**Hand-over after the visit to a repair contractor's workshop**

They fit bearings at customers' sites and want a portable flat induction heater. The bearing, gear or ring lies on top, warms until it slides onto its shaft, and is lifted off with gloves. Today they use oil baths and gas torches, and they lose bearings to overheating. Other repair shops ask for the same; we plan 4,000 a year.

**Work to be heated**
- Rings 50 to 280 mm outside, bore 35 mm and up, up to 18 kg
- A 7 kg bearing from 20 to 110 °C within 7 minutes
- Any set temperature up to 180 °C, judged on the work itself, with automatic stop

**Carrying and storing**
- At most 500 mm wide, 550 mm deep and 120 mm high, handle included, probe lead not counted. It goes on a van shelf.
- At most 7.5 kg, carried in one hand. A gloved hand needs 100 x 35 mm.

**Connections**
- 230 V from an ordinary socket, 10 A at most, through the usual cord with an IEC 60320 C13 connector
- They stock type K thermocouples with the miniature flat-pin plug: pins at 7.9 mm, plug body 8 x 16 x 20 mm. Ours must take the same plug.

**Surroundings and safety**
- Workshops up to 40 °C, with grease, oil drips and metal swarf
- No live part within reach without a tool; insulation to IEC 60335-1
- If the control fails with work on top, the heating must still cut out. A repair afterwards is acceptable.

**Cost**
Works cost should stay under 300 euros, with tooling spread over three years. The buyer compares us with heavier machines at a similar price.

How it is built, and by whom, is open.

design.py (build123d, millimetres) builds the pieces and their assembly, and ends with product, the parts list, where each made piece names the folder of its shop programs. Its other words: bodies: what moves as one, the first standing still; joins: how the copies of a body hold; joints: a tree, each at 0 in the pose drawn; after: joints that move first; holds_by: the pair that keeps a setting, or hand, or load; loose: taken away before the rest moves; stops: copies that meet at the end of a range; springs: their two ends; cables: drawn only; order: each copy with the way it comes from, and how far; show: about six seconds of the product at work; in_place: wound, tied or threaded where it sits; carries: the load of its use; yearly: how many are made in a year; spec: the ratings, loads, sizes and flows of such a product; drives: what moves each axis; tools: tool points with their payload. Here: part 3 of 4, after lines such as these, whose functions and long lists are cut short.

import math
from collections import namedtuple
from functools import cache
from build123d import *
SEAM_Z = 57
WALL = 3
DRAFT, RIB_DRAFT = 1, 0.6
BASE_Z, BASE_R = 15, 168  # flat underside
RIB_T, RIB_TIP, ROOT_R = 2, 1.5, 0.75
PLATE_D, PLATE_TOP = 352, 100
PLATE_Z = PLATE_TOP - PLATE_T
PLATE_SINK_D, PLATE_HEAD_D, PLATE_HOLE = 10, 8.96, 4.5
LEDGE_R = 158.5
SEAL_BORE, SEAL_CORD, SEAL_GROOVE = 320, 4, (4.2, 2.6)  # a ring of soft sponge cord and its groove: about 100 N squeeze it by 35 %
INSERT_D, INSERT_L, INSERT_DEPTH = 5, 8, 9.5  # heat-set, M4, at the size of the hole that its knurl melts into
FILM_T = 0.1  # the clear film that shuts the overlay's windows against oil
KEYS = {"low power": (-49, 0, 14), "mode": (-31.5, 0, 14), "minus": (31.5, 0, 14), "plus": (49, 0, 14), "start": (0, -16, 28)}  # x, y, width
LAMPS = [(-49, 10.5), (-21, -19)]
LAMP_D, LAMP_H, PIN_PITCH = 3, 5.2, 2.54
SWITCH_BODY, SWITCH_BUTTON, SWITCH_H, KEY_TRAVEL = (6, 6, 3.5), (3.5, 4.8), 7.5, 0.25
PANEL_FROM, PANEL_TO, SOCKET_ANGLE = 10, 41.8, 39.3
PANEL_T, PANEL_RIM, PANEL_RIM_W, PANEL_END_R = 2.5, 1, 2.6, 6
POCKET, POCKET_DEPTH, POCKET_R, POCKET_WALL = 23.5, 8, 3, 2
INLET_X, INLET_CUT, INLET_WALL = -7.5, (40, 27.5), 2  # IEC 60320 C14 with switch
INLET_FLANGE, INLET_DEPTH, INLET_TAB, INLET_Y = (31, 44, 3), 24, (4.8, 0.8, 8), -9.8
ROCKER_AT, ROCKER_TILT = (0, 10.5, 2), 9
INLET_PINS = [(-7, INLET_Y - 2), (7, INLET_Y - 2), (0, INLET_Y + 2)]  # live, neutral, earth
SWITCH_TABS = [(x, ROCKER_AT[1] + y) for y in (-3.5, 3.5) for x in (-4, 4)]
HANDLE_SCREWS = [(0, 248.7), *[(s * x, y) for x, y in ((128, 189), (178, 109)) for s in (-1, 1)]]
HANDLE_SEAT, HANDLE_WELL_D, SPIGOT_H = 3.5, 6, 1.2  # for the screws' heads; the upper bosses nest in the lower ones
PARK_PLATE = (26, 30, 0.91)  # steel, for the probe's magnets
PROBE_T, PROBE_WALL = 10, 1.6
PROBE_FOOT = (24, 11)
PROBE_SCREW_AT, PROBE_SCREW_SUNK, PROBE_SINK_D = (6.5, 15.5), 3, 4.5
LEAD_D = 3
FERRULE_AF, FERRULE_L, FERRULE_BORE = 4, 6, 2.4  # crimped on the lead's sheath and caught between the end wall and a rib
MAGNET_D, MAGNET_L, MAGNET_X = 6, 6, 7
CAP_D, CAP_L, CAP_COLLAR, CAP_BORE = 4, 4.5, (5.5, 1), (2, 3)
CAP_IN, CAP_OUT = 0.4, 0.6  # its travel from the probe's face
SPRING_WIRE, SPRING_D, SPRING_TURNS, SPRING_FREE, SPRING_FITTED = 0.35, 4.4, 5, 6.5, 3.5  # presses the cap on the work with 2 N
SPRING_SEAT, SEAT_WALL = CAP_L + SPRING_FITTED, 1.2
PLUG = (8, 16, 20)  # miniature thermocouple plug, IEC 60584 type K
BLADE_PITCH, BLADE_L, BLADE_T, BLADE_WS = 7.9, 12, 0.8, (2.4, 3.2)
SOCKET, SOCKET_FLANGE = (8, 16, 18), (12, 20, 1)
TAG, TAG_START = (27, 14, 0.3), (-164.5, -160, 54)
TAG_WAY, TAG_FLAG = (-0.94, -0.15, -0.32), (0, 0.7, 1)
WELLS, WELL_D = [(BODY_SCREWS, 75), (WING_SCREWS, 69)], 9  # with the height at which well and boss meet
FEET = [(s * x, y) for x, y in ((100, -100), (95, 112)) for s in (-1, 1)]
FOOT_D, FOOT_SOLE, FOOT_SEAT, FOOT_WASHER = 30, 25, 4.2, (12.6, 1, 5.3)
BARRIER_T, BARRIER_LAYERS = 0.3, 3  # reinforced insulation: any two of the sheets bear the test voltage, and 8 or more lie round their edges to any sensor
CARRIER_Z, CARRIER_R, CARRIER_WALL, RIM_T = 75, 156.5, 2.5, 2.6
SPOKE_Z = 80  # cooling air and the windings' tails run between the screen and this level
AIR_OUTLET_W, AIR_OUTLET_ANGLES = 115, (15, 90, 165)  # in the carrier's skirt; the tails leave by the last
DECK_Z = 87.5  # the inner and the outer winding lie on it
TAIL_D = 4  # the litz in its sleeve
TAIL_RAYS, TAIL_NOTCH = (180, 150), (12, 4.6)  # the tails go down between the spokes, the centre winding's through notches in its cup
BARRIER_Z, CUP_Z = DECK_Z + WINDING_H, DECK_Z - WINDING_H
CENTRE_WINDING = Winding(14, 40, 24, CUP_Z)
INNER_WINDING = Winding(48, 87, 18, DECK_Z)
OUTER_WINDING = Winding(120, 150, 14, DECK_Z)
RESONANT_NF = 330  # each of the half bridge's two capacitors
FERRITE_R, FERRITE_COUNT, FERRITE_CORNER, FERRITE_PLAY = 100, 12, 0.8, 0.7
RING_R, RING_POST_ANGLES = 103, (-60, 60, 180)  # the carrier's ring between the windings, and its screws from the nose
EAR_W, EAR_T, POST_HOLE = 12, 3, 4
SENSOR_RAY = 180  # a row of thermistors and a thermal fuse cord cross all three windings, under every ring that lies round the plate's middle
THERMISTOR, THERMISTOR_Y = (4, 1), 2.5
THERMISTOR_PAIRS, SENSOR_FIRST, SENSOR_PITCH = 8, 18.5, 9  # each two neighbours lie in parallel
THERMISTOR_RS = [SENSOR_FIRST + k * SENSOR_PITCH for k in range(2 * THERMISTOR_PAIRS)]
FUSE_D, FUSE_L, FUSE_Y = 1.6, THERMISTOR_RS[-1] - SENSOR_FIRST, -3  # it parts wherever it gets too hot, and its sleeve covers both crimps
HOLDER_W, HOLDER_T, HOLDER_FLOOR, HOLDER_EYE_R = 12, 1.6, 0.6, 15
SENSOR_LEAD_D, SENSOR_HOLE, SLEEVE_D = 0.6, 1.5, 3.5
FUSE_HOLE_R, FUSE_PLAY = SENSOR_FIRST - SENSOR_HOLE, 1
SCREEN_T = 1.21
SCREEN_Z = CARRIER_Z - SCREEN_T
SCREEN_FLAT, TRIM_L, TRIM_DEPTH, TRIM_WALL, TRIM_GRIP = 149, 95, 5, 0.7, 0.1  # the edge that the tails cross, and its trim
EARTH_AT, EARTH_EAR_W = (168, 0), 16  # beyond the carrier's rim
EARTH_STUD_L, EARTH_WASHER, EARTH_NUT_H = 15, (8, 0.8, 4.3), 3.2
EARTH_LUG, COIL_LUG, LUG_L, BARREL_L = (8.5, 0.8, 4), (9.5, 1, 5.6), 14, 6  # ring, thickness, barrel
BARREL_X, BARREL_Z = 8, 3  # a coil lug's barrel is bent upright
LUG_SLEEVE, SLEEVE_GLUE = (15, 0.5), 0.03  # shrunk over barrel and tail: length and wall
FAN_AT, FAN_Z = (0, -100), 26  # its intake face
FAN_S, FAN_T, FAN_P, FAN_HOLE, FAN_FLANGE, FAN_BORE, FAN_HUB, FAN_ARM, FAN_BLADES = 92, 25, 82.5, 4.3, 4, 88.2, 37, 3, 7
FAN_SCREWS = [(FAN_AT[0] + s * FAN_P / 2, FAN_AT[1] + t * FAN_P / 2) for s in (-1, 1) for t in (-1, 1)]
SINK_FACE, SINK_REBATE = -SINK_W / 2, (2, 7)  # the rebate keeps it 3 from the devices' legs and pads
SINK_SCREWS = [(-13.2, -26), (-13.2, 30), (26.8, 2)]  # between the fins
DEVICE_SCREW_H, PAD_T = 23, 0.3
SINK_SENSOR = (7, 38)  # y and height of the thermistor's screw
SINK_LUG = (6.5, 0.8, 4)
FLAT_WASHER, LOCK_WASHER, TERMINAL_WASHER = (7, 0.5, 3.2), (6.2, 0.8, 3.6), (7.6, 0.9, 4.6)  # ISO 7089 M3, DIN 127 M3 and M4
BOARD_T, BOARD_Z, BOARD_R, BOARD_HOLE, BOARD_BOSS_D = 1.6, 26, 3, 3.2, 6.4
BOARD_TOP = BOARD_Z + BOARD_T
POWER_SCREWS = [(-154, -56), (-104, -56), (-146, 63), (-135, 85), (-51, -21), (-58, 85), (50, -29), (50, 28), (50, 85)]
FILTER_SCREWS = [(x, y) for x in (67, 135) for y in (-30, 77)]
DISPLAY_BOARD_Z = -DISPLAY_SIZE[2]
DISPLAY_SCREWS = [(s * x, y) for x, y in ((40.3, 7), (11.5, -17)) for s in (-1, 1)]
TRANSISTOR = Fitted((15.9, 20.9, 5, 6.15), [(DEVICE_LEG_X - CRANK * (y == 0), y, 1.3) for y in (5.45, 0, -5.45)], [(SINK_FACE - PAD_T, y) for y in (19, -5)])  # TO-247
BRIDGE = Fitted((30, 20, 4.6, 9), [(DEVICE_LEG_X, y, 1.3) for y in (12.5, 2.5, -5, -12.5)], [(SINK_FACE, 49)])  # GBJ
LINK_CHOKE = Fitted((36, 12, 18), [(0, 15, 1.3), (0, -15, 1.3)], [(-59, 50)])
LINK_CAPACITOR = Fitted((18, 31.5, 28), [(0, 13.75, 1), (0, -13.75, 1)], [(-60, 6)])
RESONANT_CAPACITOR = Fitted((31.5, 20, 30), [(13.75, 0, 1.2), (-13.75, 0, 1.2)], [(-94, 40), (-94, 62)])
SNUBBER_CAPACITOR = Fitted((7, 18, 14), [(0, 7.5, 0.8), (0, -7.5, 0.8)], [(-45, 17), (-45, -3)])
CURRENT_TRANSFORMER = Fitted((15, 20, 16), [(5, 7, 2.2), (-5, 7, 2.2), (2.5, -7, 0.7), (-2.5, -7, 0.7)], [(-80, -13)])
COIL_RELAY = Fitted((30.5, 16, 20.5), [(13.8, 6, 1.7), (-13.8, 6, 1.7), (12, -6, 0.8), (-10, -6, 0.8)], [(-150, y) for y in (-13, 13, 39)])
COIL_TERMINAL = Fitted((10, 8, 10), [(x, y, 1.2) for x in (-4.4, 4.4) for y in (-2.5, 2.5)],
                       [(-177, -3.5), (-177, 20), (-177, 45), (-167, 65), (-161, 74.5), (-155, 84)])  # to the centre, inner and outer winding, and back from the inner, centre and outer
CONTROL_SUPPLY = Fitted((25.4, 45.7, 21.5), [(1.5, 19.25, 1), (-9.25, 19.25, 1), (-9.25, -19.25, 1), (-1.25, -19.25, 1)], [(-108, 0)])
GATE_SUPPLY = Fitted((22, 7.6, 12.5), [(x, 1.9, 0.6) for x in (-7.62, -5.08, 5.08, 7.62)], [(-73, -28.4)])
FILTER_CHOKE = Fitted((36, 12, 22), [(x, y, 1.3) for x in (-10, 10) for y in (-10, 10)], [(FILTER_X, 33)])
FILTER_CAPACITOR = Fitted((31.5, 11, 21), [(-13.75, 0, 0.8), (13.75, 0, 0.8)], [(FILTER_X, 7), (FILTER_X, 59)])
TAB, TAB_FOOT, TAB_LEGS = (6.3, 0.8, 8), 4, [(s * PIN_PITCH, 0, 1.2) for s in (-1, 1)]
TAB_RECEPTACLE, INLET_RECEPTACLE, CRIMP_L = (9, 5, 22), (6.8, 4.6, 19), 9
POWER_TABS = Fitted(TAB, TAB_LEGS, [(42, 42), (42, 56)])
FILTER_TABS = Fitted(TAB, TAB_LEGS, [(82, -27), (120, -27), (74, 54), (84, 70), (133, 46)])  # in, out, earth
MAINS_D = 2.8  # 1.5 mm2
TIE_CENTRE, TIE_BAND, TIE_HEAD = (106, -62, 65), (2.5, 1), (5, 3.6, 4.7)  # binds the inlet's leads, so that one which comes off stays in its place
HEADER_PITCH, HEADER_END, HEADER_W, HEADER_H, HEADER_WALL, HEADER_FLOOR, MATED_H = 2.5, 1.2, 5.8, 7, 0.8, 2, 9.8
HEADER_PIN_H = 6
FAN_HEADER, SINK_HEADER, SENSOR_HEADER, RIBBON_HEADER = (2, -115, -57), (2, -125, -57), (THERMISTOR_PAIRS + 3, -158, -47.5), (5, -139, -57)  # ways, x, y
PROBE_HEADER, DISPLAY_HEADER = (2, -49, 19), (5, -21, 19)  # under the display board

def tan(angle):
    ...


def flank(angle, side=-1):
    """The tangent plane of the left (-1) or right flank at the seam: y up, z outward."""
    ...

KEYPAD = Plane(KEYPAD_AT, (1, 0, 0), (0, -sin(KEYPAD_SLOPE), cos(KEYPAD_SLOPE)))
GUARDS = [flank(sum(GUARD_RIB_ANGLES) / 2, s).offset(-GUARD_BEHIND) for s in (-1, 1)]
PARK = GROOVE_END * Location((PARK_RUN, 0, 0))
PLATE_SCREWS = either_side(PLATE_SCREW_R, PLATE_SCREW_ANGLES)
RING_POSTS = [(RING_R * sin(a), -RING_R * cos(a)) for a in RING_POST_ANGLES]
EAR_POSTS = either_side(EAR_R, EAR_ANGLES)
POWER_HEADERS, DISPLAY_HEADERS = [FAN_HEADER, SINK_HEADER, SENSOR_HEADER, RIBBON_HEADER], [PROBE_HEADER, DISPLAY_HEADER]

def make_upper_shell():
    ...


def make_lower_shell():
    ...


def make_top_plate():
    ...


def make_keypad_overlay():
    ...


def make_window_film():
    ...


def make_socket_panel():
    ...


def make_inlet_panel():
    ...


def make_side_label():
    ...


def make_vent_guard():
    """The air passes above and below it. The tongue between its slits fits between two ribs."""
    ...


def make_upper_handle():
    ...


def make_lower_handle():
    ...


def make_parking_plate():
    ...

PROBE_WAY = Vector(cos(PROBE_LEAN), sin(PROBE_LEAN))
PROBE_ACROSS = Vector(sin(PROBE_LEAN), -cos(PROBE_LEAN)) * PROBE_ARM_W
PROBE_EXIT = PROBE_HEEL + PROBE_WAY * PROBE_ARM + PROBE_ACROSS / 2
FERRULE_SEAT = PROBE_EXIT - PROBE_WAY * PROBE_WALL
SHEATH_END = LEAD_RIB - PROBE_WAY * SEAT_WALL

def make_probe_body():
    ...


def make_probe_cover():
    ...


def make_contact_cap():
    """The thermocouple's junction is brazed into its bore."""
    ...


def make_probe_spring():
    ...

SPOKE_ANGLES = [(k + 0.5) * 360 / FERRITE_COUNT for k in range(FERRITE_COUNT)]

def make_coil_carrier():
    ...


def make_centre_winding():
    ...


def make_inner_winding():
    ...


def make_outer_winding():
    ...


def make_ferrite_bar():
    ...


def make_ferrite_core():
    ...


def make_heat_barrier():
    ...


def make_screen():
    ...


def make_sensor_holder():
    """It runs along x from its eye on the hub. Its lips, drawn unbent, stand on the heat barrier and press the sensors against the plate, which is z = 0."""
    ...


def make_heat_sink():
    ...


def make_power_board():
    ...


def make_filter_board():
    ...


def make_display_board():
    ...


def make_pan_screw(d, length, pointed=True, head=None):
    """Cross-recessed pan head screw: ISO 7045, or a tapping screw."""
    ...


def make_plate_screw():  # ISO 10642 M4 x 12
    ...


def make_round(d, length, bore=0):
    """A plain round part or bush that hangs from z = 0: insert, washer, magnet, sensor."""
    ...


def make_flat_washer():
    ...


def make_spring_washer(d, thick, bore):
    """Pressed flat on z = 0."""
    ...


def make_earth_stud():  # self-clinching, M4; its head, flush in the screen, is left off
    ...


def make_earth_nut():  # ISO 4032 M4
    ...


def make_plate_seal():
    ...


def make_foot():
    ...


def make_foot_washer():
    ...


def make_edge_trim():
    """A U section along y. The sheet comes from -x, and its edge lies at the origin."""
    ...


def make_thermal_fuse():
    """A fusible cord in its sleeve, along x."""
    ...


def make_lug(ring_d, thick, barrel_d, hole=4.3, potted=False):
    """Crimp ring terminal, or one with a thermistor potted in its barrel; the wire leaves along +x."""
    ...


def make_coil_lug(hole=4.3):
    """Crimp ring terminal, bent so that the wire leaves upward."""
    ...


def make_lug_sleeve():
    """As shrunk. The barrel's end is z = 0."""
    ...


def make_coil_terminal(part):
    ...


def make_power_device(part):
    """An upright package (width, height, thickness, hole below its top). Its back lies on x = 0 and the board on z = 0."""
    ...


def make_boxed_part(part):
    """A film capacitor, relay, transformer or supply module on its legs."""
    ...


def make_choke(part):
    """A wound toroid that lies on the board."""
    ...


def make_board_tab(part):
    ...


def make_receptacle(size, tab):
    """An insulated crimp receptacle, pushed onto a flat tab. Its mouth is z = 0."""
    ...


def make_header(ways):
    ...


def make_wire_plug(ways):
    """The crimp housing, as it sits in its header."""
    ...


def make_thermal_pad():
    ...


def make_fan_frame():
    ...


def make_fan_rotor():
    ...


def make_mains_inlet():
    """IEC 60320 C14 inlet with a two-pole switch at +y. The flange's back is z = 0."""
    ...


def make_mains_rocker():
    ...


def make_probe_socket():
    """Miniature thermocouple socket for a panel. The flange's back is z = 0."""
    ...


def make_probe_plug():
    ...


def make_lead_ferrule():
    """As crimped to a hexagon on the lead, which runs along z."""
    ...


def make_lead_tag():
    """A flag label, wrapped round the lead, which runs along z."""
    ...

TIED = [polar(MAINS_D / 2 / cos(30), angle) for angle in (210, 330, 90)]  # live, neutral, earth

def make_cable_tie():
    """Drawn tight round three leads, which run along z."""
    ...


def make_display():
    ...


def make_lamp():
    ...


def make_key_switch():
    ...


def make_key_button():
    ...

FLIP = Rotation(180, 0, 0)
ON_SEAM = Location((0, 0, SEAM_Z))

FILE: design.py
SOCKET_PANEL = flank(SOCKET_ANGLE).location
INLET_PANEL = flank(SOCKET_ANGLE, 1).location
SOCKET_AT = SOCKET_PANEL * Location((0, 0, -POCKET_DEPTH))
PLUG_AT = SOCKET_AT * Location((0, 0, SOCKET_FLANGE[2]))
INLET_AT = INLET_PANEL * Location((-INLET_X, 0, PANEL_RIM), 90)
PROBE_AT = ON_SEAM * PARK * Location((0, PARK_PLATE[2], 0))
TAG_AT = Plane(TAG_START, Vector(TAG_WAY).cross(Vector(TAG_FLAG)).cross(Vector(TAG_WAY)), TAG_WAY).location
TIE_AT = Location(TIE_CENTRE, (90, 0, 0))
DISPLAY_AT = KEYPAD.offset(DISPLAY_BOARD_Z).location
FAN_PLACE = Location((*FAN_AT, FAN_Z + FAN_T)) * FLIP
EARTH_STACK = EARTH_LUG[1] + EARTH_WASHER[1]
EARTH_LUGS = [Location((*EARTH_AT, CARRIER_Z + k * (EARTH_STACK + EARTH_NUT_H)), turn) for k, turn in enumerate((-90, 90))]  # from the inlet, to the filter
TERMINAL_TOP = BOARD_TOP + COIL_TERMINAL.size[2]
COIL_LUGS = [Plane((x, y, TERMINAL_TOP), (-x, -y, 0), (0, 0, 1)).location for x, y in COIL_TERMINAL.places]
SINK_SENSOR_AT = Plane((SINK_FACE, SINK_SENSOR[0], BOARD_TOP + SINK_SENSOR[1]), (0, -1, 0), (-1, 0, 0)).location
SINK_SEATS = [*[Location((x, y, BOARD_Z)) * FLIP for x, y in SINK_SCREWS], SINK_SENSOR_AT * Location((0, 0, SINK_LUG[1]))]
DEVICE_SEATS = [Location((x - part.size[2], y, BOARD_TOP + DEVICE_SCREW_H), (0, -90, 0)) for part in (TRANSISTOR, BRIDGE) for x, y in part.places]
ON_FLAT_WASHER, ON_WASHERS = Location((0, 0, FLAT_WASHER[1])), Location((0, 0, FLAT_WASHER[1] + LOCK_WASHER[1]))
HOLDER_AT = Location((0, 0, PLATE_Z), SENSOR_RAY)
TRIM_AT = Rotation(0, 0, AIR_OUTLET_ANGLES[-1]) * Location((SCREEN_FLAT, 0, SCREEN_Z + SCREEN_T / 2))
CAP_AT = PROBE_AT * Rotation(-90, 0, 0)
HEADER_AT = {**{h: Location((*h[1:], BOARD_TOP)) for h in POWER_HEADERS}, **{h: DISPLAY_AT * Location((*h[1:], -BOARD_T)) * FLIP for h in DISPLAY_HEADERS}}
INLET_RECEPTACLES = [INLET_AT * Location((x, y, -INLET_DEPTH), 90) * FLIP for x, y in INLET_PINS + SWITCH_TABS]


def at_each(points, z, turn=Location()):
    return [Location((x, y, z)) * turn for x, y in points]


def on_board(make, *parts):
    shape = make(parts[0])
    return [at * shape for part in parts for at in at_each(part.places, BOARD_TOP)]


def at_headers(make, ways):
    return [at * make(ways) for h, at in HEADER_AT.items() if h[0] == ways]


if __name__ == "__main__":
    sink_screw, device_screw = [make_pan_screw(3, length, False, (5.6, 2.4)) for length in (8, 12)]
    terminal_screw = make_pan_screw(4, 8, False, (8, 3.1))
    assembly = Compound(children=[
        Location() * make_lower_shell(),  # Lower shell-1
        Location() * make_upper_shell(),  # Upper shell-1
        *[at * make_pan_screw(4.2, 16) for points, z in WELLS for at in at_each(points, z - WALL, FLIP)],  # Shell screw
        *[at * make_foot() for at in at_each(FEET, BASE_Z)],  # Foot
        *[at * make_foot_washer() for at in at_each(FEET, BASE_Z)],  # Foot washer
        *[at * make_pan_screw(4.8, 16) for at in at_each(FEET, BASE_Z - FOOT_SEAT, FLIP)],  # Foot screw
        ON_SEAM * make_upper_handle(),  # Upper handle-1
        ON_SEAM * make_lower_handle(),  # Lower handle-1
        *[at * make_pan_screw(2.9, 13) for at in at_each(HANDLE_SCREWS, SEAM_Z - HANDLE_SEAT, FLIP)],  # Handle screw
        PROBE_AT * Rotation(90, 0, 0) * make_parking_plate(),  # Parking plate-1
        SOCKET_PANEL * make_socket_panel(),  # Socket panel-1
        SOCKET_PANEL * make_side_label(),  # Side label-1
        SOCKET_AT * make_probe_socket(),  # Probe socket-1
        INLET_PANEL * make_inlet_panel(),  # Inlet panel-1
        INLET_AT * make_mains_inlet(),  # Mains inlet-1
        INLET_AT * Location(ROCKER_AT, (0, -ROCKER_TILT, 0)) * make_mains_rocker(),  # Mains rocker-1
        *[at.location * make_vent_guard() for at in GUARDS],  # Vent guard
        Location((0, 0, PLATE_Z)) * make_top_plate(),  # Top plate-1
        Location((0, 0, PLATE_Z - SEAL_GROOVE[1] / 2)) * make_plate_seal(),  # Plate seal-1
        *[at * make_round(INSERT_D, INSERT_L, 4) for at in at_each(PLATE_SCREWS, PLATE_Z)],  # Plate insert
        *[at * make_plate_screw() for at in at_each(PLATE_SCREWS, PLATE_TOP - (PLATE_SINK_D - PLATE_HEAD_D) / 2)],  # Plate screw
        *[Location((0, 0, BARRIER_Z + k * BARRIER_T)) * make_heat_barrier() for k in range(BARRIER_LAYERS)],  # Heat barrier
        Location() * make_coil_carrier(),  # Coil carrier-1
        Location((0, 0, CUP_Z)) * make_centre_winding(),  # Centre winding-1
        Location((0, 0, DECK_Z)) * make_inner_winding(),  # Inner winding-1
        Location((0, 0, DECK_Z)) * make_outer_winding(),  # Outer winding-1
        Location((0, 0, SPOKE_Z)) * make_ferrite_core(),  # Ferrite core-1
        *[Rotation(0, 0, a) * Location((FERRITE_R, 0, DECK_Z - CARRIER_WALL)) * make_ferrite_bar() for a in SPOKE_ANGLES],  # Ferrite bar
        HOLDER_AT * make_sensor_holder(),  # Sensor holder-1
        *[HOLDER_AT * Location((r, THERMISTOR_Y)) * make_round(*THERMISTOR) for r in THERMISTOR_RS],  # Plate thermistor
        HOLDER_AT * Location((SENSOR_FIRST, FUSE_Y, -FUSE_D / 2)) * make_thermal_fuse(),  # Thermal fuse-1
        Location((0, 0, SCREEN_Z)) * make_screen(),  # Screen-1
        TRIM_AT * make_edge_trim(),  # Edge trim-1
        Location((*EARTH_AT, SCREEN_Z)) * make_earth_stud(),  # Earth stud-1
        *[at * make_lug(*EARTH_LUG) for at in EARTH_LUGS],  # Earth lug
        *[at * Location((0, 0, EARTH_STACK)) * make_round(*EARTH_WASHER) for at in EARTH_LUGS],  # Earth washer
        *[at * Location((0, 0, EARTH_STACK)) * make_earth_nut() for at in EARTH_LUGS],  # Earth nut
        *[at * make_pan_screw(3.5, 13) for at in at_each(RING_POSTS + EAR_POSTS, CARRIER_Z + EAR_T)],  # Carrier screw
        FAN_PLACE * make_fan_frame(),  # Fan frame-1
        FAN_PLACE * make_fan_rotor(),  # Fan rotor-1
        *[at * make_pan_screw(5, 10, True, (8, 2.5)) for at in at_each(FAN_SCREWS, FAN_Z - RIB_T, FLIP)],  # Fan screw
        Location((0, 0, BOARD_Z)) * make_power_board(),  # Power board-1
        Location((0, 0, BOARD_Z)) * make_filter_board(),  # Filter board-1
        *[at * make_pan_screw(2.9, 9.5) for at in at_each(POWER_SCREWS + FILTER_SCREWS, BOARD_TOP)],  # Board screw
        Location((0, 0, BOARD_TOP)) * make_heat_sink(),  # Heat sink-1
        *[at * ON_WASHERS * sink_screw for at in SINK_SEATS],  # Sink screw
        *[at * make_flat_washer() for at in SINK_SEATS + DEVICE_SEATS],  # Flat washer
        *[at * ON_FLAT_WASHER * make_spring_washer(*LOCK_WASHER) for at in SINK_SEATS + DEVICE_SEATS],  # Lock washer
        SINK_SENSOR_AT * make_lug(*SINK_LUG, BOARD_HOLE, True),  # Sink thermistor-1
        *[Location((SINK_FACE, y, BOARD_TOP)) * make_thermal_pad() for _, y in TRANSISTOR.places],  # Thermal pad
        *on_board(make_power_device, TRANSISTOR),  # Transistor
        *on_board(make_power_device, BRIDGE),  # Bridge rectifier
        *[at * ON_WASHERS * device_screw for at in DEVICE_SEATS],  # Device screw
        *on_board(make_boxed_part, LINK_CAPACITOR),  # Link capacitor
        *on_board(make_boxed_part, RESONANT_CAPACITOR),  # Resonant capacitor
        *on_board(make_boxed_part, SNUBBER_CAPACITOR),  # Snubber capacitor
        *on_board(make_choke, LINK_CHOKE),  # Link choke
        *on_board(make_boxed_part, CURRENT_TRANSFORMER),  # Current transformer
        *on_board(make_boxed_part, COIL_RELAY),  # Coil relay
        *on_board(make_boxed_part, CONTROL_SUPPLY),  # Control supply
        *on_board(make_boxed_part, GATE_SUPPLY),  # Gate supply
        *on_board(make_choke, FILTER_CHOKE),  # Filter choke
        *on_board(make_boxed_part, FILTER_CAPACITOR),  # Filter capacitor
        *on_board(make_coil_terminal, COIL_TERMINAL),  # Coil terminal
        *[at * make_coil_lug() for at in COIL_LUGS],  # Coil lug
        *[at * Location((BARREL_X, 0, BARREL_Z + BARREL_L)) * make_lug_sleeve() for at in COIL_LUGS],  # Lug sleeve
        *[at * make_spring_washer(*TERMINAL_WASHER) for at in at_each(COIL_TERMINAL.places, TERMINAL_TOP + COIL_LUG[1])],  # Terminal washer
        *[at * terminal_screw for at in at_each(COIL_TERMINAL.places, TERMINAL_TOP + COIL_LUG[1] + TERMINAL_WASHER[1])],  # Terminal screw
        *on_board(make_board_tab, POWER_TABS, FILTER_TABS),  # Board tab
        *[at * make_receptacle(TAB_RECEPTACLE, TAB) for at in at_each(POWER_TABS.places + FILTER_TABS.places, BOARD_TOP + TAB_FOOT)],  # Tab receptacle
        *[at * make_receptacle(INLET_RECEPTACLE, INLET_TAB) for at in INLET_RECEPTACLES],  # Narrow receptacle
        TIE_AT * make_cable_tie(),  # Cable tie-1
        *at_headers(make_header, 2),  # Two-way header
        *at_headers(make_wire_plug, 2),  # Two-way connector
        *at_headers(make_header, 11),  # Eleven-way header
        *at_headers(make_wire_plug, 11),  # Eleven-way connector
        *at_headers(make_header, 5),  # Five-way header
        *at_headers(make_wire_plug, 5),  # Five-way connector
        KEYPAD.location * make_window_film(),  # Window film-1
        KEYPAD.offset(FILM_T).location * make_keypad_overlay(),  # Keypad overlay-1
        DISPLAY_AT * Location((0, 0, -BOARD_T)) * make_display_board(),  # Display board-1
        DISPLAY_AT * make_display(),  # Display-1
        *[DISPLAY_AT * at * make_lamp() for at in at_each(LAMPS, -DISPLAY_BOARD_Z - LAMP_H)],  # Lamp
        *[DISPLAY_AT * Location(key[:2]) * make_key_switch() for key in KEYS.values()],  # Key switch
        *[DISPLAY_AT * Location(key[:2]) * make_key_button() for key in KEYS.values()],  # Key button
        *[DISPLAY_AT * at * make_pan_screw(2.2, 6.5) for at in at_each(DISPLAY_SCREWS, -BOARD_T, FLIP)],  # Display screw
        PROBE_AT * make_probe_body(),  # Probe body-1
        PROBE_AT * make_probe_cover(),  # Probe cover-1
        CAP_AT * make_contact_cap(),  # Contact cap-1
        CAP_AT * Location((0, 0, CAP_L)) * make_probe_spring(),  # Probe spring-1
        *[PROBE_AT * Location((x, 0, 0), (90, 0, 0)) * make_round(MAGNET_D, MAGNET_L) for x in (-MAGNET_X, MAGNET_X)],  # Probe magnet
        PROBE_AT * Location((*PROBE_SCREW_AT, PROBE_SCREW_SUNK - PROBE_T / 2)) * FLIP * make_pan_screw(2.2, 6.5),  # Probe screw-1
        PROBE_AT * Plane(FERRULE_SEAT, PROBE_ACROSS, PROBE_WAY).offset(-FERRULE_AF / 2 * tan(DRAFT)).location * make_lead_ferrule(),  # Lead ferrule-1
        PLUG_AT * make_probe_plug(),  # Probe plug-1
        TAG_AT * make_lead_tag(),  # Lead tag-1
    ])


# ---------------------------------------------------------------- product

def point(place, *local):
    return list((place * Location(Vector(*local))).position)


def way(place, *local):
    return list((place * Location(Vector(*local))).position - place.position)

def copies(name, count):
    return [f"{name}-{k + 1}" for k in range(count)]


def made(name, material, finish, **more):
    return {name: {"folder": name.lower().replace(" ", "_"), "material": material, "finish": finish, **more}}


def bought(name, material, finish, grams, **more):
    return {"bought": name, "material": material, "finish": finish, "grams": grams, **more}


def put(names, side=(0, 0, 1), travel=90):
    return {"put": [names] if isinstance(names, str) else names, "from": list(side), "travel": travel}


UP, DOWN, LEFT, RIGHT, FRONT, BACK = (0, 0, 1), (0, 0, -1), (-1, 0, 0), (1, 0, 0), (0, -1, 0), (0, 1, 0)


def wire(d, colour, *stations, body="frame"):
    """A fixed lead through stations, each a point and the lead's direction there."""
    return {"d": d, "finish": f"{colour} plastic", "through": [[body, list(p), list(v)] for p, v in stations]}


def cores(d, colours, *stations, body="frame"):
    """Leads side by side. Each station also gives the step from one lead to the next."""
    middle = (len(colours) - 1) / 2
    return [wire(d, colour, *[(Vector(p) + Vector(step) * (k - middle), v) for p, v, step in stations], body=body) for k, colour in enumerate(colours)]


def into(station):
    return station[0], list(-Vector(station[1])), *station[2:]


def from_plug(h, order=1):
    return point(HEADER_AT[h], 0, 0, HEADER_PIN_H), way(HEADER_AT[h], *UP), way(HEADER_AT[h], order * HEADER_PITCH, 0, 0)


def from_tab(at):
    return (*at, BOARD_TOP + TAB_FOOT + TAB_RECEPTACLE[2] - 1), UP


def from_inlet(k):
    return point(INLET_RECEPTACLES[k], 0, 0, INLET_RECEPTACLE[2] - 1), way(INLET_AT, *DOWN)


def from_lug(at, lug):
    return point(at, LUG_L, 0, lug[2] / 2), way(at, *RIGHT)


def on_ray(angle, radius, z, aside=0, heading=RIGHT):
    """A station between two spokes of the carrier; aside and heading count as if the ray ran along x."""
    return point(Rotation(0, 0, angle), radius, aside, z), way(Rotation(0, 0, angle), *heading)


def tail(lug, *stations):
    """A winding's tail: along the screen, over its trim, and down into this lug."""
    x, y, _ = lug.position
    ray = math.degrees(math.atan2(y, x))
    return wire(TAIL_D, "white", *stations, on_ray(ray, CARRIER_R - RIM_T, UNDER_COIL), (point(lug, BARREL_X, 0, UNDER_COIL - TERMINAL_TOP - 4 * TAIL_D), DOWN), (point(lug, BARREL_X, 0, BARREL_Z + BARREL_L), DOWN))


def in_holder(x, y, z=-HOLDER_T - SENSOR_LEAD_D / 2, heading=RIGHT):
    """A station in the sensor holder's frame; the leads run outward between its lips."""
    return point(HOLDER_AT, x, y, z), way(HOLDER_AT, *heading)


def from_thermistor(r, side):
    return in_holder(r, THERMISTOR_Y + side * SENSOR_LEAD_D / 2, -THERMISTOR[1], DOWN)


def thermistor_link(colour, r, side):
    """From this thermistor to the next."""
    return wire(SENSOR_LEAD_D, colour, from_thermistor(r, side), *[in_holder(x, THERMISTOR_Y + side * SENSOR_LEAD_D / 2) for x in (r + 1, r + SENSOR_PITCH - 1)], into(from_thermistor(r + SENSOR_PITCH, side)))


def sensor_lead(colour, lane, *stations):
    """It goes on in its lane under the holder, down between the carrier and the ledge, and into the sleeve."""
    return wire(SENSOR_LEAD_D, colour, *stations, in_holder(CARRIER_R, lane), past_rim(lane), SLEEVE_START)


def past_rim(lane):
    return in_holder((CARRIER_R + LEDGE_R) / 2, lane, BARRIER_Z - PLATE_Z, DOWN)


KEYPAD_OUT, KEYPAD_IN = list(KEYPAD.z_dir), list(-KEYPAD.z_dir)
INLET_OUT, INLET_IN = way(INLET_AT, *UP), way(INLET_AT, *DOWN)
SOCKET_OUT, SOCKET_IN = way(SOCKET_AT, *UP), way(SOCKET_AT, *DOWN)
PROBE_OUT = way(PROBE_AT, *BACK)
BLUE, GREY, BLACK = "#5c9fe4 plastic", "#4b4a50 plastic", "#222226 plastic"
HOUSING = "PA6-GF30 V0"
PLATE_MATERIAL = "PPS-GF40"  # 220 C for good, 260 C for a while; it does not burn on
FAN = "axial fan with brushless motor, 92 x 92 x 25, 12 V 2.6 W, 87 m3/h"
INLET = "IEC appliance inlet with switch, C14, 10 A, snap-in, 2 mm"
FOOT = "rubber foot 30 x 15, screw hole M5, 21 kg"
KEY_SWITCH = "tactile switch 6 x 6 x 7.5, surface mount, 1.6 N"
POWER_PARTS = ["Link capacitor-1", "Link choke-1", "Current transformer-1", "Control supply-1", "Gate supply-1", *copies("Resonant capacitor", 2), *copies("Snubber capacitor", 2),
               *copies("Coil relay", 3), *copies("Coil terminal", 6), *copies("Board tab", 2), *copies("Two-way header", 2), "Eleven-way header-1", "Five-way header-1"]
FILTER_PARTS = ["Filter choke-1", *copies("Filter capacitor", 2), *copies("Board tab", 7)[2:]]
CONNECTORS = {"Two-way": (2, 3), "Five-way": (5, 2), "Eleven-way": (11, 1)}  # ways, copies
IN_TIE = [(point(TIE_AT, *at), BACK) for at in TIED]
UNDER_COIL = CARRIER_Z + TRIM_WALL + TAIL_D / 2
FEED_RAY, RETURN_RAY = TAIL_RAYS
SLEEVE_START, SLEEVE_END = on_ray(SENSOR_RAY, LEDGE_R + 3, DECK_Z - 1, 0, (1, 0, -0.4)), (point(HEADER_AT[SENSOR_HEADER], 0, 0, 3 * MATED_H), DOWN)
LANES = [THERMISTOR_Y + k * SENSOR_LEAD_D for k in (-5.5, -4.5, -3.5, -2.5, -1.5, 2.5, 1.5, -0.5)]  # of the pairs' leads, either side of the links
COMMON_LANE, FUSE_LANE = THERMISTOR_Y + SENSOR_LEAD_D / 2, FUSE_Y - FUSE_D - SENSOR_LEAD_D
BARRIERS = copies("Heat barrier", BARRIER_LAYERS)

product = {
    "name": "Portable flat induction bearing heater",
    "yearly": 4000,
    "pieces": {
        **made("Lower shell", HOUSING, BLUE),
        **made("Upper shell", HOUSING, BLUE),
        **made("Upper handle", HOUSING, GREY),
        **made("Lower handle", HOUSING, GREY),
        **made("Socket panel", HOUSING, GREY),
        **made("Inlet panel", HOUSING, GREY),
        **made("Side label", "polyester film", "#7d7c82 plastic", flexible=True),
        **made("Keypad overlay", "PC", "#5e595f plastic", flexible=True),
        **made("Window film", "polyester film", "clear", flexible=True),
        **made("Vent guard", "PC V0", "black plastic"),
        **made("Parking plate", "galvanised steel DX51D", "zinc steel"),
        **made("Top plate", PLATE_MATERIAL, "#2e2c2b plastic"),
        **made("Heat barrier", "mica sheet", "#b9b2a0 plastic"),
        **made("Coil carrier", "PPS-GF40", BLACK),
        **made("Centre winding", "copper winding", "copper"),
        **made("Inner winding", "copper winding", "copper"),
        **made("Outer winding", "copper winding", "copper"),
        **made("Ferrite bar", "ceramic ferrite MnZn", "ceramic ferrite MnZn"),
        **made("Ferrite core", "ceramic ferrite MnZn", "ceramic ferrite MnZn"),
        **made("Sensor holder", "silicone", "#b5452f plastic"),
        **made("Screen", "aluminium 5052-H32", "aluminium"),
        **made("Heat sink", "aluminium 6063-T6", "aluminium"),
        **made("Power board", "FR4", "green plastic"),
        **made("Filter board", "FR4", "green plastic"),
        **made("Display board", "FR4", "green plastic"),
        **made("Probe body", "PPS-GF40", BLACK),
        **made("Probe cover", "PPS-GF40", BLACK),
        **made("Contact cap", "copper", "copper"),
        "Shell screw": {"bought": "TAPPING 4.2x16"},
        "Foot screw": {"bought": "TAPPING 4.8x16"},
        "Handle screw": {"bought": "TAPPING 2.9x13"},
        "Carrier screw": {"bought": "TAPPING 3.5x13", "finish": "stainless steel"},
        "Board screw": {"bought": "TAPPING 2.9x9.5"},
        "Display screw": {"bought": "TAPPING 2.2x6.5"},
        "Probe screw": {"bought": "TAPPING 2.2x6.5"},
        "Sink screw": {"bought": "ISO7045 M3x8"},
        "Device screw": {"bought": "ISO7045 M3x12"},
        "Terminal screw": {"bought": "ISO7045 M4x8"},
        "Flat washer": {"bought": "ISO7089 M3"},
        "Lock washer": bought("spring lock washer M3, DIN 127 B, 3.1 x 6.2 x 0.8", "zinc steel", "zinc steel", 0.11),
        "Terminal washer": bought("spring lock washer M4, DIN 127 B, 4.1 x 7.6 x 0.9", "zinc steel", "zinc steel", 0.19),
        "Plate screw": {"bought": "ISO10642 M4x12", "material": "stainless steel 304", "finish": "blackened steel"},
        "Plate insert": {"bought": "INSERT M4x8"},
        "Plate seal": bought(f"sealing ring of closed-cell silicone sponge cord, {SEAL_BORE} x {SEAL_CORD}, soft, 200 C", "silicone foam", "black rubber", 3.2),
        "Earth stud": {"bought": "STUD M4x15"},
        "Earth nut": {"bought": "ISO4032 M4"},
        "Earth washer": bought("serrated lock washer DIN 6798 A M4", "spring steel", "zinc steel", 0.2),
        "Earth lug": bought("crimp ring terminal M4, bare, 1.5-2.5 mm2", "copper, tinned", "tin", 0.7),
        "Coil lug": bought("crimp ring terminal M4, bare, bent 90 degrees, 4-6 mm2", "copper, tinned", "tin", 1.5),
        "Lug sleeve": bought(f"heat-shrink sleeve 9/3, adhesive-lined, {LUG_SLEEVE[0]} long, 600 V, 125 C", "polyolefin", "black plastic", 0.2, flexible=True),
        "Coil terminal": bought("board screw terminal M4, 40 A", "brass", "tin", 4, threads=[{"male": False, "d": 4, "pitch": 0.7, "from": [0, 0, COIL_TERMINAL.size[2]], "to": [0, 0, COIL_TERMINAL.size[2] - 4]}]),
        "Board tab": bought("flat tab terminal 6.3 x 0.8 for boards, 16 A", "brass", "tin", 0.6),
        "Tab receptacle": bought("insulated crimp terminal, spring clip for tabs 6.3 x 0.8, 1.5 mm2", "brass in a nylon sleeve", "red plastic", 1.2),
        "Narrow receptacle": bought("insulated crimp terminal, spring clip for tabs 4.8 x 0.8, 1.5 mm2", "brass in a nylon sleeve", "red plastic", 0.8),
        **{f"{name} header": bought(f"board connector XH, shrouded pin header, {ways} ways, pitch 2.5, 3 A", "pa6 with brass pins", "white plastic", 0.1 * ways) for name, (ways, _) in CONNECTORS.items()},
        **{f"{name} connector": bought(f"crimp connector XH, {ways} ways, pitch 2.5, 3 A", "pa6 with bronze contacts", "white plastic", 0.1 * ways) for name, (ways, _) in CONNECTORS.items()},
        "Foot": bought(FOOT, "rubber", "black rubber", 9.9),
        "Foot washer": bought(FOOT, "zinc steel", "zinc steel", 0.8),
        "Edge trim": bought(f"silicone edge trim, U section for sheet of 1 to 1.5, {TRIM_L} long, 200 C", "silicone", "black rubber", 1, flexible=True),
        "Fan frame": bought(FAN, "pbt, glass-filled", "black plastic", 49.9),
        "Fan rotor": bought(FAN, "pbt, glass-filled, on a steel ring magnet", "dark grey plastic", 34.4),
        "Fan screw": bought("self-tapping case screw 5 x 10", "zinc steel", "zinc steel", 1.8, threads=[{"male": True, "d": 5, "pitch": -1.8, "from": [0, 0, 0], "to": [0, 0, -10]}]),
        "Mains inlet": bought(INLET, "pa6", "black plastic", 22),
        "Mains rocker": bought(INLET, "pc", "red plastic", 1.5),
        "Transistor": bought("IGBT with diode, TO-247, 650 V 50 A", "epoxy", "black plastic", 6),
        "Thermal pad": bought("insulating thermal pad for TO-247, 22 x 27 x 0.3", "silicone", "grey plastic", 0.4),
        "Bridge rectifier": bought("bridge rectifier GBJ, 25 A 1000 V", "epoxy", "black plastic", 7),
        "Link capacitor": bought("film capacitor MKP 5 uF 450 V, pitch 27.5", "film in a pbt case", "black plastic", 20),
        "Resonant capacitor": bought(f"resonant film capacitor MKPH {RESONANT_NF} nF 1200 V, 15 A, pitch 27.5", "film in a pbt case", "blue plastic", 26),
        "Snubber capacitor": bought("pulse film capacitor FKP 15 nF 1000 V, pitch 15", "film in a pbt case", "red plastic", 2.5),
        "Current transformer": bought("board current transformer 1:200, 35 A, 10 to 200 kHz, reinforced insulation", "pbt", "black plastic", 9),
        "Gate supply": bought("isolated DC/DC converter, 12 V to 15 V, 1 W, reinforced insulation", "pbt", "black plastic", 4),
        "Sink thermistor": bought("NTC thermistor 10 k, potted in a ring lug M3, reinforced insulation", "copper, tinned", "tin", 1),
        "Link choke": bought("toroidal choke 300 uH 12 A", "copper on a powder core", "copper", 75),
        "Coil relay": bought("board power relay G6QE-1A, 1 make contact, 36 A 480 V AC, coil 12 V 1.4 W", "pbt", "black plastic", 18),
        "Control supply": bought("encapsulated board power supply, 230 V to 12 V, 10 W", "pbt", "black plastic", 40),
        "Filter choke": bought("common-mode toroidal choke 2 x 1.8 mH 12 A", "copper on a ferrite core", "copper", 70),
        "Filter capacitor": bought("X2 film capacitor 1 uF 305 V, pitch 27.5", "film in a pbt case", "yellow plastic", 10),
        "Plate thermistor": bought("NTC thermistor 100 k in a ceramic disc 4 x 1, 300 C", "ceramic", "white plastic", 0.05),
        "Thermal fuse": bought(f"thermal fuse cord 216 C, 1 A, sleeved, {FUSE_D} x {FUSE_L:g}", "fusible wire in a PTFE sleeve", "white plastic", 0.7),
        "Display": bought("seven-segment LED display, 4 digits of 10, red, common anode, 2 V 20 mA", "epoxy", "#3f2a2c plastic", 5),
        "Lamp": {"bought": "LED 3", "finish": "red plastic"},
        "Key switch": bought(KEY_SWITCH, "pa6", "black plastic", 0.25),
        "Key button": bought(KEY_SWITCH, "pom", "grey plastic", 0.06),
        "Probe socket": bought("miniature thermocouple panel socket, type K, snap-in", "pa6", BLACK, 4),
        "Probe plug": bought("miniature thermocouple plug, type K", "pa6", "#38383e plastic", 4),
        "Probe magnet": bought("SmCo disc magnet 6 x 6, 300 C", "magnet SmCo", "nickel", 1.4),
        "Probe spring": bought(f"compression spring {SPRING_WIRE} x {SPRING_D} x {SPRING_FREE}", "stainless spring steel 301", "stainless steel", 0.05),
        "Lead ferrule": bought(f"strain-relief crimp ferrule for cable of {LEAD_D}, {FERRULE_L} long", "brass", "brass", 0.5),
        "Cable tie": bought("cable tie 2.5 x 100, nylon, 80 N", "pa66", "white plastic", 0.3, flexible=True),
        "Lead tag": bought("wrap-round cable flag tag 27 x 14", "polyester film", "#4a484e plastic", 0.2, flexible=True),
    },
    "bodies": {
        "frame": ["Lower shell-1"],
        "fan rotor": ["Fan rotor-1"],
        "rocker": ["Mains rocker-1"],
        "probe": ["Probe body-1", "Probe cover-1", "Probe spring-1", "Probe screw-1", "Lead ferrule-1", *copies("Probe magnet", 2)],
        "cap": ["Contact cap-1"],
        "plug": ["Probe plug-1", "Lead tag-1"],
        **{f"{key} button": [button] for key, button in zip(KEYS, copies("Key button", 5))},
    },
    "joins": [
        ["Side label-1", "Socket panel-1", "glue"],
        ["Window film-1", "Upper shell-1", "glue"],
        ["Keypad overlay-1", "Window film-1", "glue"],
        ["Probe socket-1", "Socket panel-1", "snap"],
        ["Mains inlet-1", "Inlet panel-1", "snap"],
        ["Earth stud-1", "Screen-1", "press"],
        *[[upper, lower, "glue"] for upper, lower in zip(BARRIERS, ["Outer winding-1", *BARRIERS])],  # with a neutral-curing silicone adhesive for 250 C
        *[[sleeve, lug, "glue"] for sleeve, lug in zip(copies("Lug sleeve", len(COIL_LUGS)), copies("Coil lug", len(COIL_LUGS)))],
        ["Edge trim-1", "Screen-1", "clamp"],
        *[[insert, "Upper shell-1", "press"] for insert in copies("Plate insert", 6)],  # knurled, and melted in with a hot tip
        *[[part, "Coil carrier-1", "glue"] for part in ("Centre winding-1", "Inner winding-1", "Outer winding-1", "Ferrite core-1", *copies("Ferrite bar", FERRITE_COUNT))],  # with a neutral-curing silicone adhesive for 250 C
        *[[part, "Power board-1", "solder"] for part in ("Bridge rectifier-1", *copies("Transistor", 2), *POWER_PARTS)],
        *[[part, "Filter board-1", "solder"] for part in FILTER_PARTS],
        *[[part, "Power board-1", "glue"] for part in ("Link choke-1", "Link capacitor-1", "Control supply-1", *copies("Resonant capacitor", 2))],  # heavy parts are bonded as well
        ["Filter choke-1", "Filter board-1", "glue"],
        *[[part, "Display board-1", "solder"] for part in ("Display-1", "Two-way header-3", "Five-way header-2", *copies("Lamp", 2), *copies("Key switch", 5))],
        *[[plug, shroud, "snap"] for name, (_, count) in CONNECTORS.items() for plug, shroud in zip(copies(f"{name} connector", count), copies(f"{name} header", count))],
        *[[receptacle, tab, "clamp"] for receptacle, tab in zip(copies("Tab receptacle", 7), copies("Board tab", 7))],
        *[[receptacle, "Mains inlet-1", "clamp"] for receptacle in copies("Narrow receptacle", 7)],
        *[[magnet, "Probe body-1", "glue"] for magnet in copies("Probe magnet", 2)],  # with a silicone adhesive for 250 C
    ],
    "joints": [
        {"name": "fan", "type": "hinge", "on": "frame", "moves": "fan rotor", "at": [*FAN_AT, FAN_Z], "axis": DOWN},
        {"name": "mains switch", "type": "hinge", "on": "frame", "moves": "rocker", "at": point(INLET_AT, *ROCKER_AT), "axis": way(INLET_AT, *BACK), "range": [0, 2 * ROCKER_TILT], "holds_by": ["Mains inlet-1", "Mains rocker-1"]},
        {"name": "probe", "type": "slide", "on": "frame", "moves": "probe", "at": list(PROBE_AT.position), "axis": PROBE_OUT, "range": [0, 50], "loose": True},
        {"name": "cap", "type": "slide", "on": "probe", "moves": "cap", "at": list(PROBE_AT.position), "axis": PROBE_OUT, "range": [-CAP_OUT, CAP_IN], "after": {"probe": 20}},
        {"name": "plug", "type": "slide", "on": "frame", "moves": "plug", "at": list(PLUG_AT.position), "axis": SOCKET_OUT, "range": [0, 30], "loose": True},
        *[{"name": f"{key} key", "type": "slide", "on": "frame", "moves": f"{key} button", "at": point(KEYPAD.location, x, y), "axis": KEYPAD_IN, "range": [0, KEY_TRAVEL]} for key, (x, y, _) in KEYS.items()],
    ],
    "stops": [{"joint": "cap", "at": end, "between": ["Contact cap-1", "Probe body-1"]} for end in (-CAP_OUT, CAP_IN)],
    "springs": [{"copy": "Probe spring-1", "from": ["probe", point(CAP_AT, 0, 0, SPRING_SEAT)], "to": ["cap", point(CAP_AT, 0, 0, CAP_L)]}],
    "drives": [{"joint": "fan", "by": ["Fan frame-1", "Fan rotor-1"], "rated": 0.004, "peak": 0.008, "speed": 16800, "brake": False}],  # 2.6 W, 2,800 rpm
    "tools": [{"on": "Top plate-1", "at": [0, 0, PLATE_TOP], "payload_kg": 20}],
    "carries": [{"on": ["Top plate-1"], "newtons": 196}],
    # Supplies and what they feed:
    # 230 V 10 A: inlet, two-pole switch, filter board with the 12.5 A fuse, bridge on the power board (brown and blue leads).
    # Earth: inlet, stud on the screen, filter board; the leads are green and yellow, and drawn green
    # 325 V link: half bridge, 21 to 42 kHz, 25 A, through a relay each to the centre, inner and outer winding in turn (six sleeved litz tails); under 400 V across a winding or an open contact.
    # A 7.1 kg bearing 6320 takes 0.9 kW from the inner and the outer winding, and reaches 110 C in about 5 minutes.
    # 12 V 0.6 A, from the power board's isolated supply: fan (red and black leads), relays and the isolated 15 V gate supply.
    # The thermal fuse cord (white leads) carries no mains: it breaks the 12 V of relays and gate supply.
    # 5 V 0.1 A, from the same: both controllers, display, keys and lamps (grey ribbon), eight pairs of plate thermistors (yellow leads and a black return, in one sleeve with the fuse's), sink thermistor (black leads).
    # Thermocouple: probe, black lead, plug, socket, green and white leads of type K, display board.
    "cables": [
        {"d": LEAD_D, "finish": "black rubber", "through": [
            ["plug", point(PLUG_AT, 0, 0, PLUG[2] - 2), SOCKET_OUT],
            ["plug", TAG_START, TAG_WAY],
            ["plug", point(TAG_AT, 0, 0, TAG[0]), TAG_WAY],
            ["frame", (-246, -131, 35), (-0.7, 0.7, -0.04)],
            ["frame", (-288, -36, 39), (-0.06, 1, 0.09)],
            ["frame", (-269, 63, 50), (0.45, 0.9, 0.1)],
            *[["probe", point(PROBE_AT, *at), way(PROBE_AT, *-PROBE_WAY)] for at in (PROBE_EXIT, SHEATH_END)]]},
        # its two cores, round the probe's screw and through the spring to the junction in the cap
        *cores(0.8, ("green", "white"), *[(point(PROBE_AT, *at), way(PROBE_AT, *heading), (0, 0, 0.8)) for at, heading in (
            (SHEATH_END, -PROBE_WAY), (Vector(PROBE_SCREW_AT) - PROBE_ACROSS.normalized() * 4.1, -PROBE_WAY), ((0, PROBE_FOOT[1]), FRONT), ((0, CAP_L - CAP_COLLAR[1]), FRONT))], body="probe"),
        # inlet to switch, switch to filter, filter to inverter
        *[wire(MAINS_D, colour, from_inlet(k), (point(INLET_AT, s * 5.5, -2.6, -51.5), way(INLET_AT, *BACK)), into(from_inlet(k + 3)))
          for k, (s, colour) in enumerate(((-1, "brown"), (1, "blue")))],
        wire(MAINS_D, "brown", from_inlet(5), IN_TIE[0], ((92, -37, 65), (-1, 1, 0)), into(from_tab(FILTER_TABS.places[0]))),
        wire(MAINS_D, "blue", from_inlet(6), IN_TIE[1], ((115, -39, 65), (0.5, 1, 0)), into(from_tab(FILTER_TABS.places[1]))),
        *[wire(MAINS_D, colour, from_tab(a), ((Vector(*a, 68) + Vector(*b, 68)) / 2, Vector(b) - Vector(a)), into(from_tab(b))) for colour, a, b in zip(("brown", "blue"), FILTER_TABS.places[2:], POWER_TABS.places)],
        # earth: both leads come out from under the screen and up to its ear
        wire(MAINS_D, "green", from_inlet(2), ((108, -84, 68), (-0.2, 1, 0.1)), IN_TIE[2], ((125, -47, 69), RIGHT), ((158, -43, 70), (1, 0.5, 0.2)), into(from_lug(EARTH_LUGS[0], EARTH_LUG))),
        wire(MAINS_D, "green", from_lug(EARTH_LUGS[1], EARTH_LUG), ((166, 36, 74), (-0.5, 1, -0.6)), ((147, 46, 66), LEFT), into(from_tab(FILTER_TABS.places[4]))),
        # the windings' tails lie side by side, in the order of their terminals
        tail(COIL_LUGS[0], on_ray(FEED_RAY, CENTRE_WINDING.outer, CUP_Z + 2, 0, (1, 0, -0.6)), on_ray(FEED_RAY, 57, UNDER_COIL, 1, (1, 0.2, 0)), on_ray(FEED_RAY, 75, UNDER_COIL, 5)),
        tail(COIL_LUGS[1], on_ray(FEED_RAY, INNER_WINDING.inner + 2, DECK_Z, 0, (1, 0, -0.6)), on_ray(FEED_RAY, 80, UNDER_COIL, -2), on_ray(FEED_RAY, 128, UNDER_COIL, -3, (1, -0.2, 0))),
        tail(COIL_LUGS[2], on_ray(FEED_RAY, OUTER_WINDING.inner + 1, DECK_Z, 0, (0, -1, -0.8)), on_ray(FEED_RAY, 127, UNDER_COIL, -18, (0.4, -1, 0))),
        tail(COIL_LUGS[3], on_ray(RETURN_RAY, INNER_WINDING.outer - 1, DECK_Z, 0, (0, 0.5, -1)), on_ray(RETURN_RAY, RING_R - 1, UNDER_COIL, 7, (1, 0.3, 0))),
        tail(COIL_LUGS[4], on_ray(RETURN_RAY, CENTRE_WINDING.outer, CUP_Z + 2, 0, (1, 0, -0.6)), on_ray(RETURN_RAY, 57, UNDER_COIL), on_ray(RETURN_RAY, RING_R, UNDER_COIL)),
        tail(COIL_LUGS[5], on_ray(RETURN_RAY, OUTER_WINDING.outer - 3, DECK_Z, -17, (-1, 0.5, -0.5)), on_ray(RETURN_RAY, 140, SPOKE_Z, -5, (0, 1, -0.3))),
        # plate thermistors and thermal fuse: triple-insulated leads of 200 C, above the mica
        *[thermistor_link("yellow", r, -1) for r in THERMISTOR_RS[::2]],
        *[sensor_lead("yellow", lane, from_thermistor(r, -1), in_holder(r + 2, lane)) for r, lane in zip(THERMISTOR_RS[1::2], LANES)],
        *[thermistor_link("black", r, 1) for r in THERMISTOR_RS[:-1]],
        sensor_lead("black", COMMON_LANE, from_thermistor(THERMISTOR_RS[-1], 1), in_holder(THERMISTOR_RS[-1] + 2, COMMON_LANE)),
        sensor_lead("white", FUSE_LANE, in_holder(SENSOR_FIRST, FUSE_Y, -FUSE_D / 2, LEFT), in_holder(FUSE_HOLE_R, FUSE_Y, -HOLDER_T, DOWN), in_holder(SENSOR_FIRST, FUSE_LANE)),
        wire(SENSOR_LEAD_D, "white", in_holder(SENSOR_FIRST + FUSE_L, FUSE_Y, -FUSE_D / 2), in_holder(CARRIER_R, FUSE_Y, -FUSE_D / 2), past_rim(FUSE_Y), SLEEVE_START),
        wire(SLEEVE_D, "#d8d2c0", SLEEVE_START, ((-172, -14, 83), (0, -1, -0.2)), ((-164, -38, 76), (0.5, -1, -0.6)), SLEEVE_END),
        *cores(SENSOR_LEAD_D, ["white"] * 2 + ["black"] + ["yellow"] * THERMISTOR_PAIRS, (*SLEEVE_END, (0.2, 0, 0)), into(from_plug(SENSOR_HEADER))),
        # sink thermistor, fan, ribbon, thermocouple
        *cores(1.2, ["black"] * 2, (*from_lug(SINK_SENSOR_AT, SINK_LUG), (0, 0, 1.2)), ((-55, -34, 60), (-1, -0.2, -0.2), (0, 0, 1.2)), ((-105, -44, 53), (-1, -0.5, 0), (0, 0, 1.2)), into(from_plug(SINK_HEADER, -1))),
        *cores(1.4, ("black", "red"), ((-20, FAN_AT[1] + FAN_S / 2, FAN_Z + FAN_T - FAN_FLANGE / 2), BACK, (0, 0, -1.4)), ((-33, -35.3, 48), LEFT, (0, 0, -1.4)), ((-85, -40, 48), (-1, -0.2, 0), (0, 0, -1.4)),
               ((-106, -50, 47), (-1, -0.8, 0), (0, 0, -1.4)), into(from_plug(FAN_HEADER))),
        *cores(1.4, ["grey"] * 5, from_plug(RIBBON_HEADER), ((-132, -76, 52), (0.6, -1, 0), (1.2, 0.7, 0)), ((-90, -108, 52), (1, -0.6, 0), (0.7, 1.2, 0)), ((-64, -145, 52), (0.2, -1, 0), (1.4, 0.3, 0)),
               ((-42, -165, 56), (1, -0.3, 0.3), (0.4, 1.4, 0)), into(from_plug(DISPLAY_HEADER))),
        *cores(1.2, ("green", "white"), (point(SOCKET_AT, 0, 0, -SOCKET[2]), SOCKET_IN, (0, 0, BLADE_PITCH)), ((-80, -98, 62), RIGHT, (0, 0, 1.2)), ((-62, -135, 63), FRONT, (0, 0, 1.2)), into(from_plug(PROBE_HEADER))),
    ],
    "order": [
        {"put": ["Lower shell-1"]},
        *[put([foot, washer], DOWN, 20) for foot, washer in zip(copies("Foot", 4), copies("Foot washer", 4))],
        put(copies("Foot screw", 4), DOWN, 40),
        put(["Fan frame-1", "Fan rotor-1"]),
        put(copies("Fan screw", 4), DOWN, 40),
        {"group": "inverter", "steps": [
            {"put": ["Heat sink-1"]},
            put(copies("Thermal pad", 2), LEFT, 20),
            put(["Bridge rectifier-1", "Sink thermistor-1", *copies("Transistor", 2)], LEFT, 20),
            *[put(copies(washer, 7)[3:], LEFT, 20) for washer in ("Flat washer", "Lock washer")],
            put(["Sink screw-4", *copies("Device screw", 3)], LEFT, 30),
            put("Power board-1", DOWN, 20),
            *[put(copies(part, 3), DOWN, 20) for part in ("Flat washer", "Lock washer", "Sink screw")],
            put(POWER_PARTS, UP, 60)]},
        put("@inverter"),
        {"group": "filter", "steps": [{"put": ["Filter board-1"]}, put(FILTER_PARTS, UP, 20)]},
        put("@filter"),
        put(copies("Board screw", len(POWER_SCREWS + FILTER_SCREWS))),
        {"group": "right panel", "steps": [{"put": ["Inlet panel-1"]}, put(["Mains inlet-1", "Mains rocker-1"], INLET_OUT, 40), *[put(receptacle, INLET_IN, 40) for receptacle in copies("Narrow receptacle", 7)]]},
        put("@right panel"),
        put(["Five-way connector-1", *copies("Two-way connector", 2), *copies("Tab receptacle", 7)]),
        {"put": ["Cable tie-1"], "in_place": "tied"},
        {"group": "screen", "steps": [{"put": ["Screen-1"]}, put("Earth stud-1", DOWN, 20), put("Edge trim-1", way(TRIM_AT, *RIGHT), 10)]},
        put("@screen", UP, 40),
        *[put(part, UP, 20) for k in (1, 2) for part in (f"Earth lug-{k}", f"Earth washer-{k}", f"Earth nut-{k}")],
        # the coil unit is finished and tested aside, with the lugs and the connector on its leads, which pass through no hole of the screen
        {"group": "coil", "steps": [
            {"put": ["Coil carrier-1"]},
            put(["Ferrite core-1", *copies("Ferrite bar", FERRITE_COUNT)], DOWN, 25),
            put(["Centre winding-1", "Inner winding-1", "Outer winding-1"], UP, 20),
            *[put(sheet, UP, 20) for sheet in BARRIERS],
            put("Sensor holder-1", UP, 20),
            put([*copies("Plate thermistor", len(THERMISTOR_RS)), "Thermal fuse-1"], UP, 20)]},
        put("@coil", UP, 40),
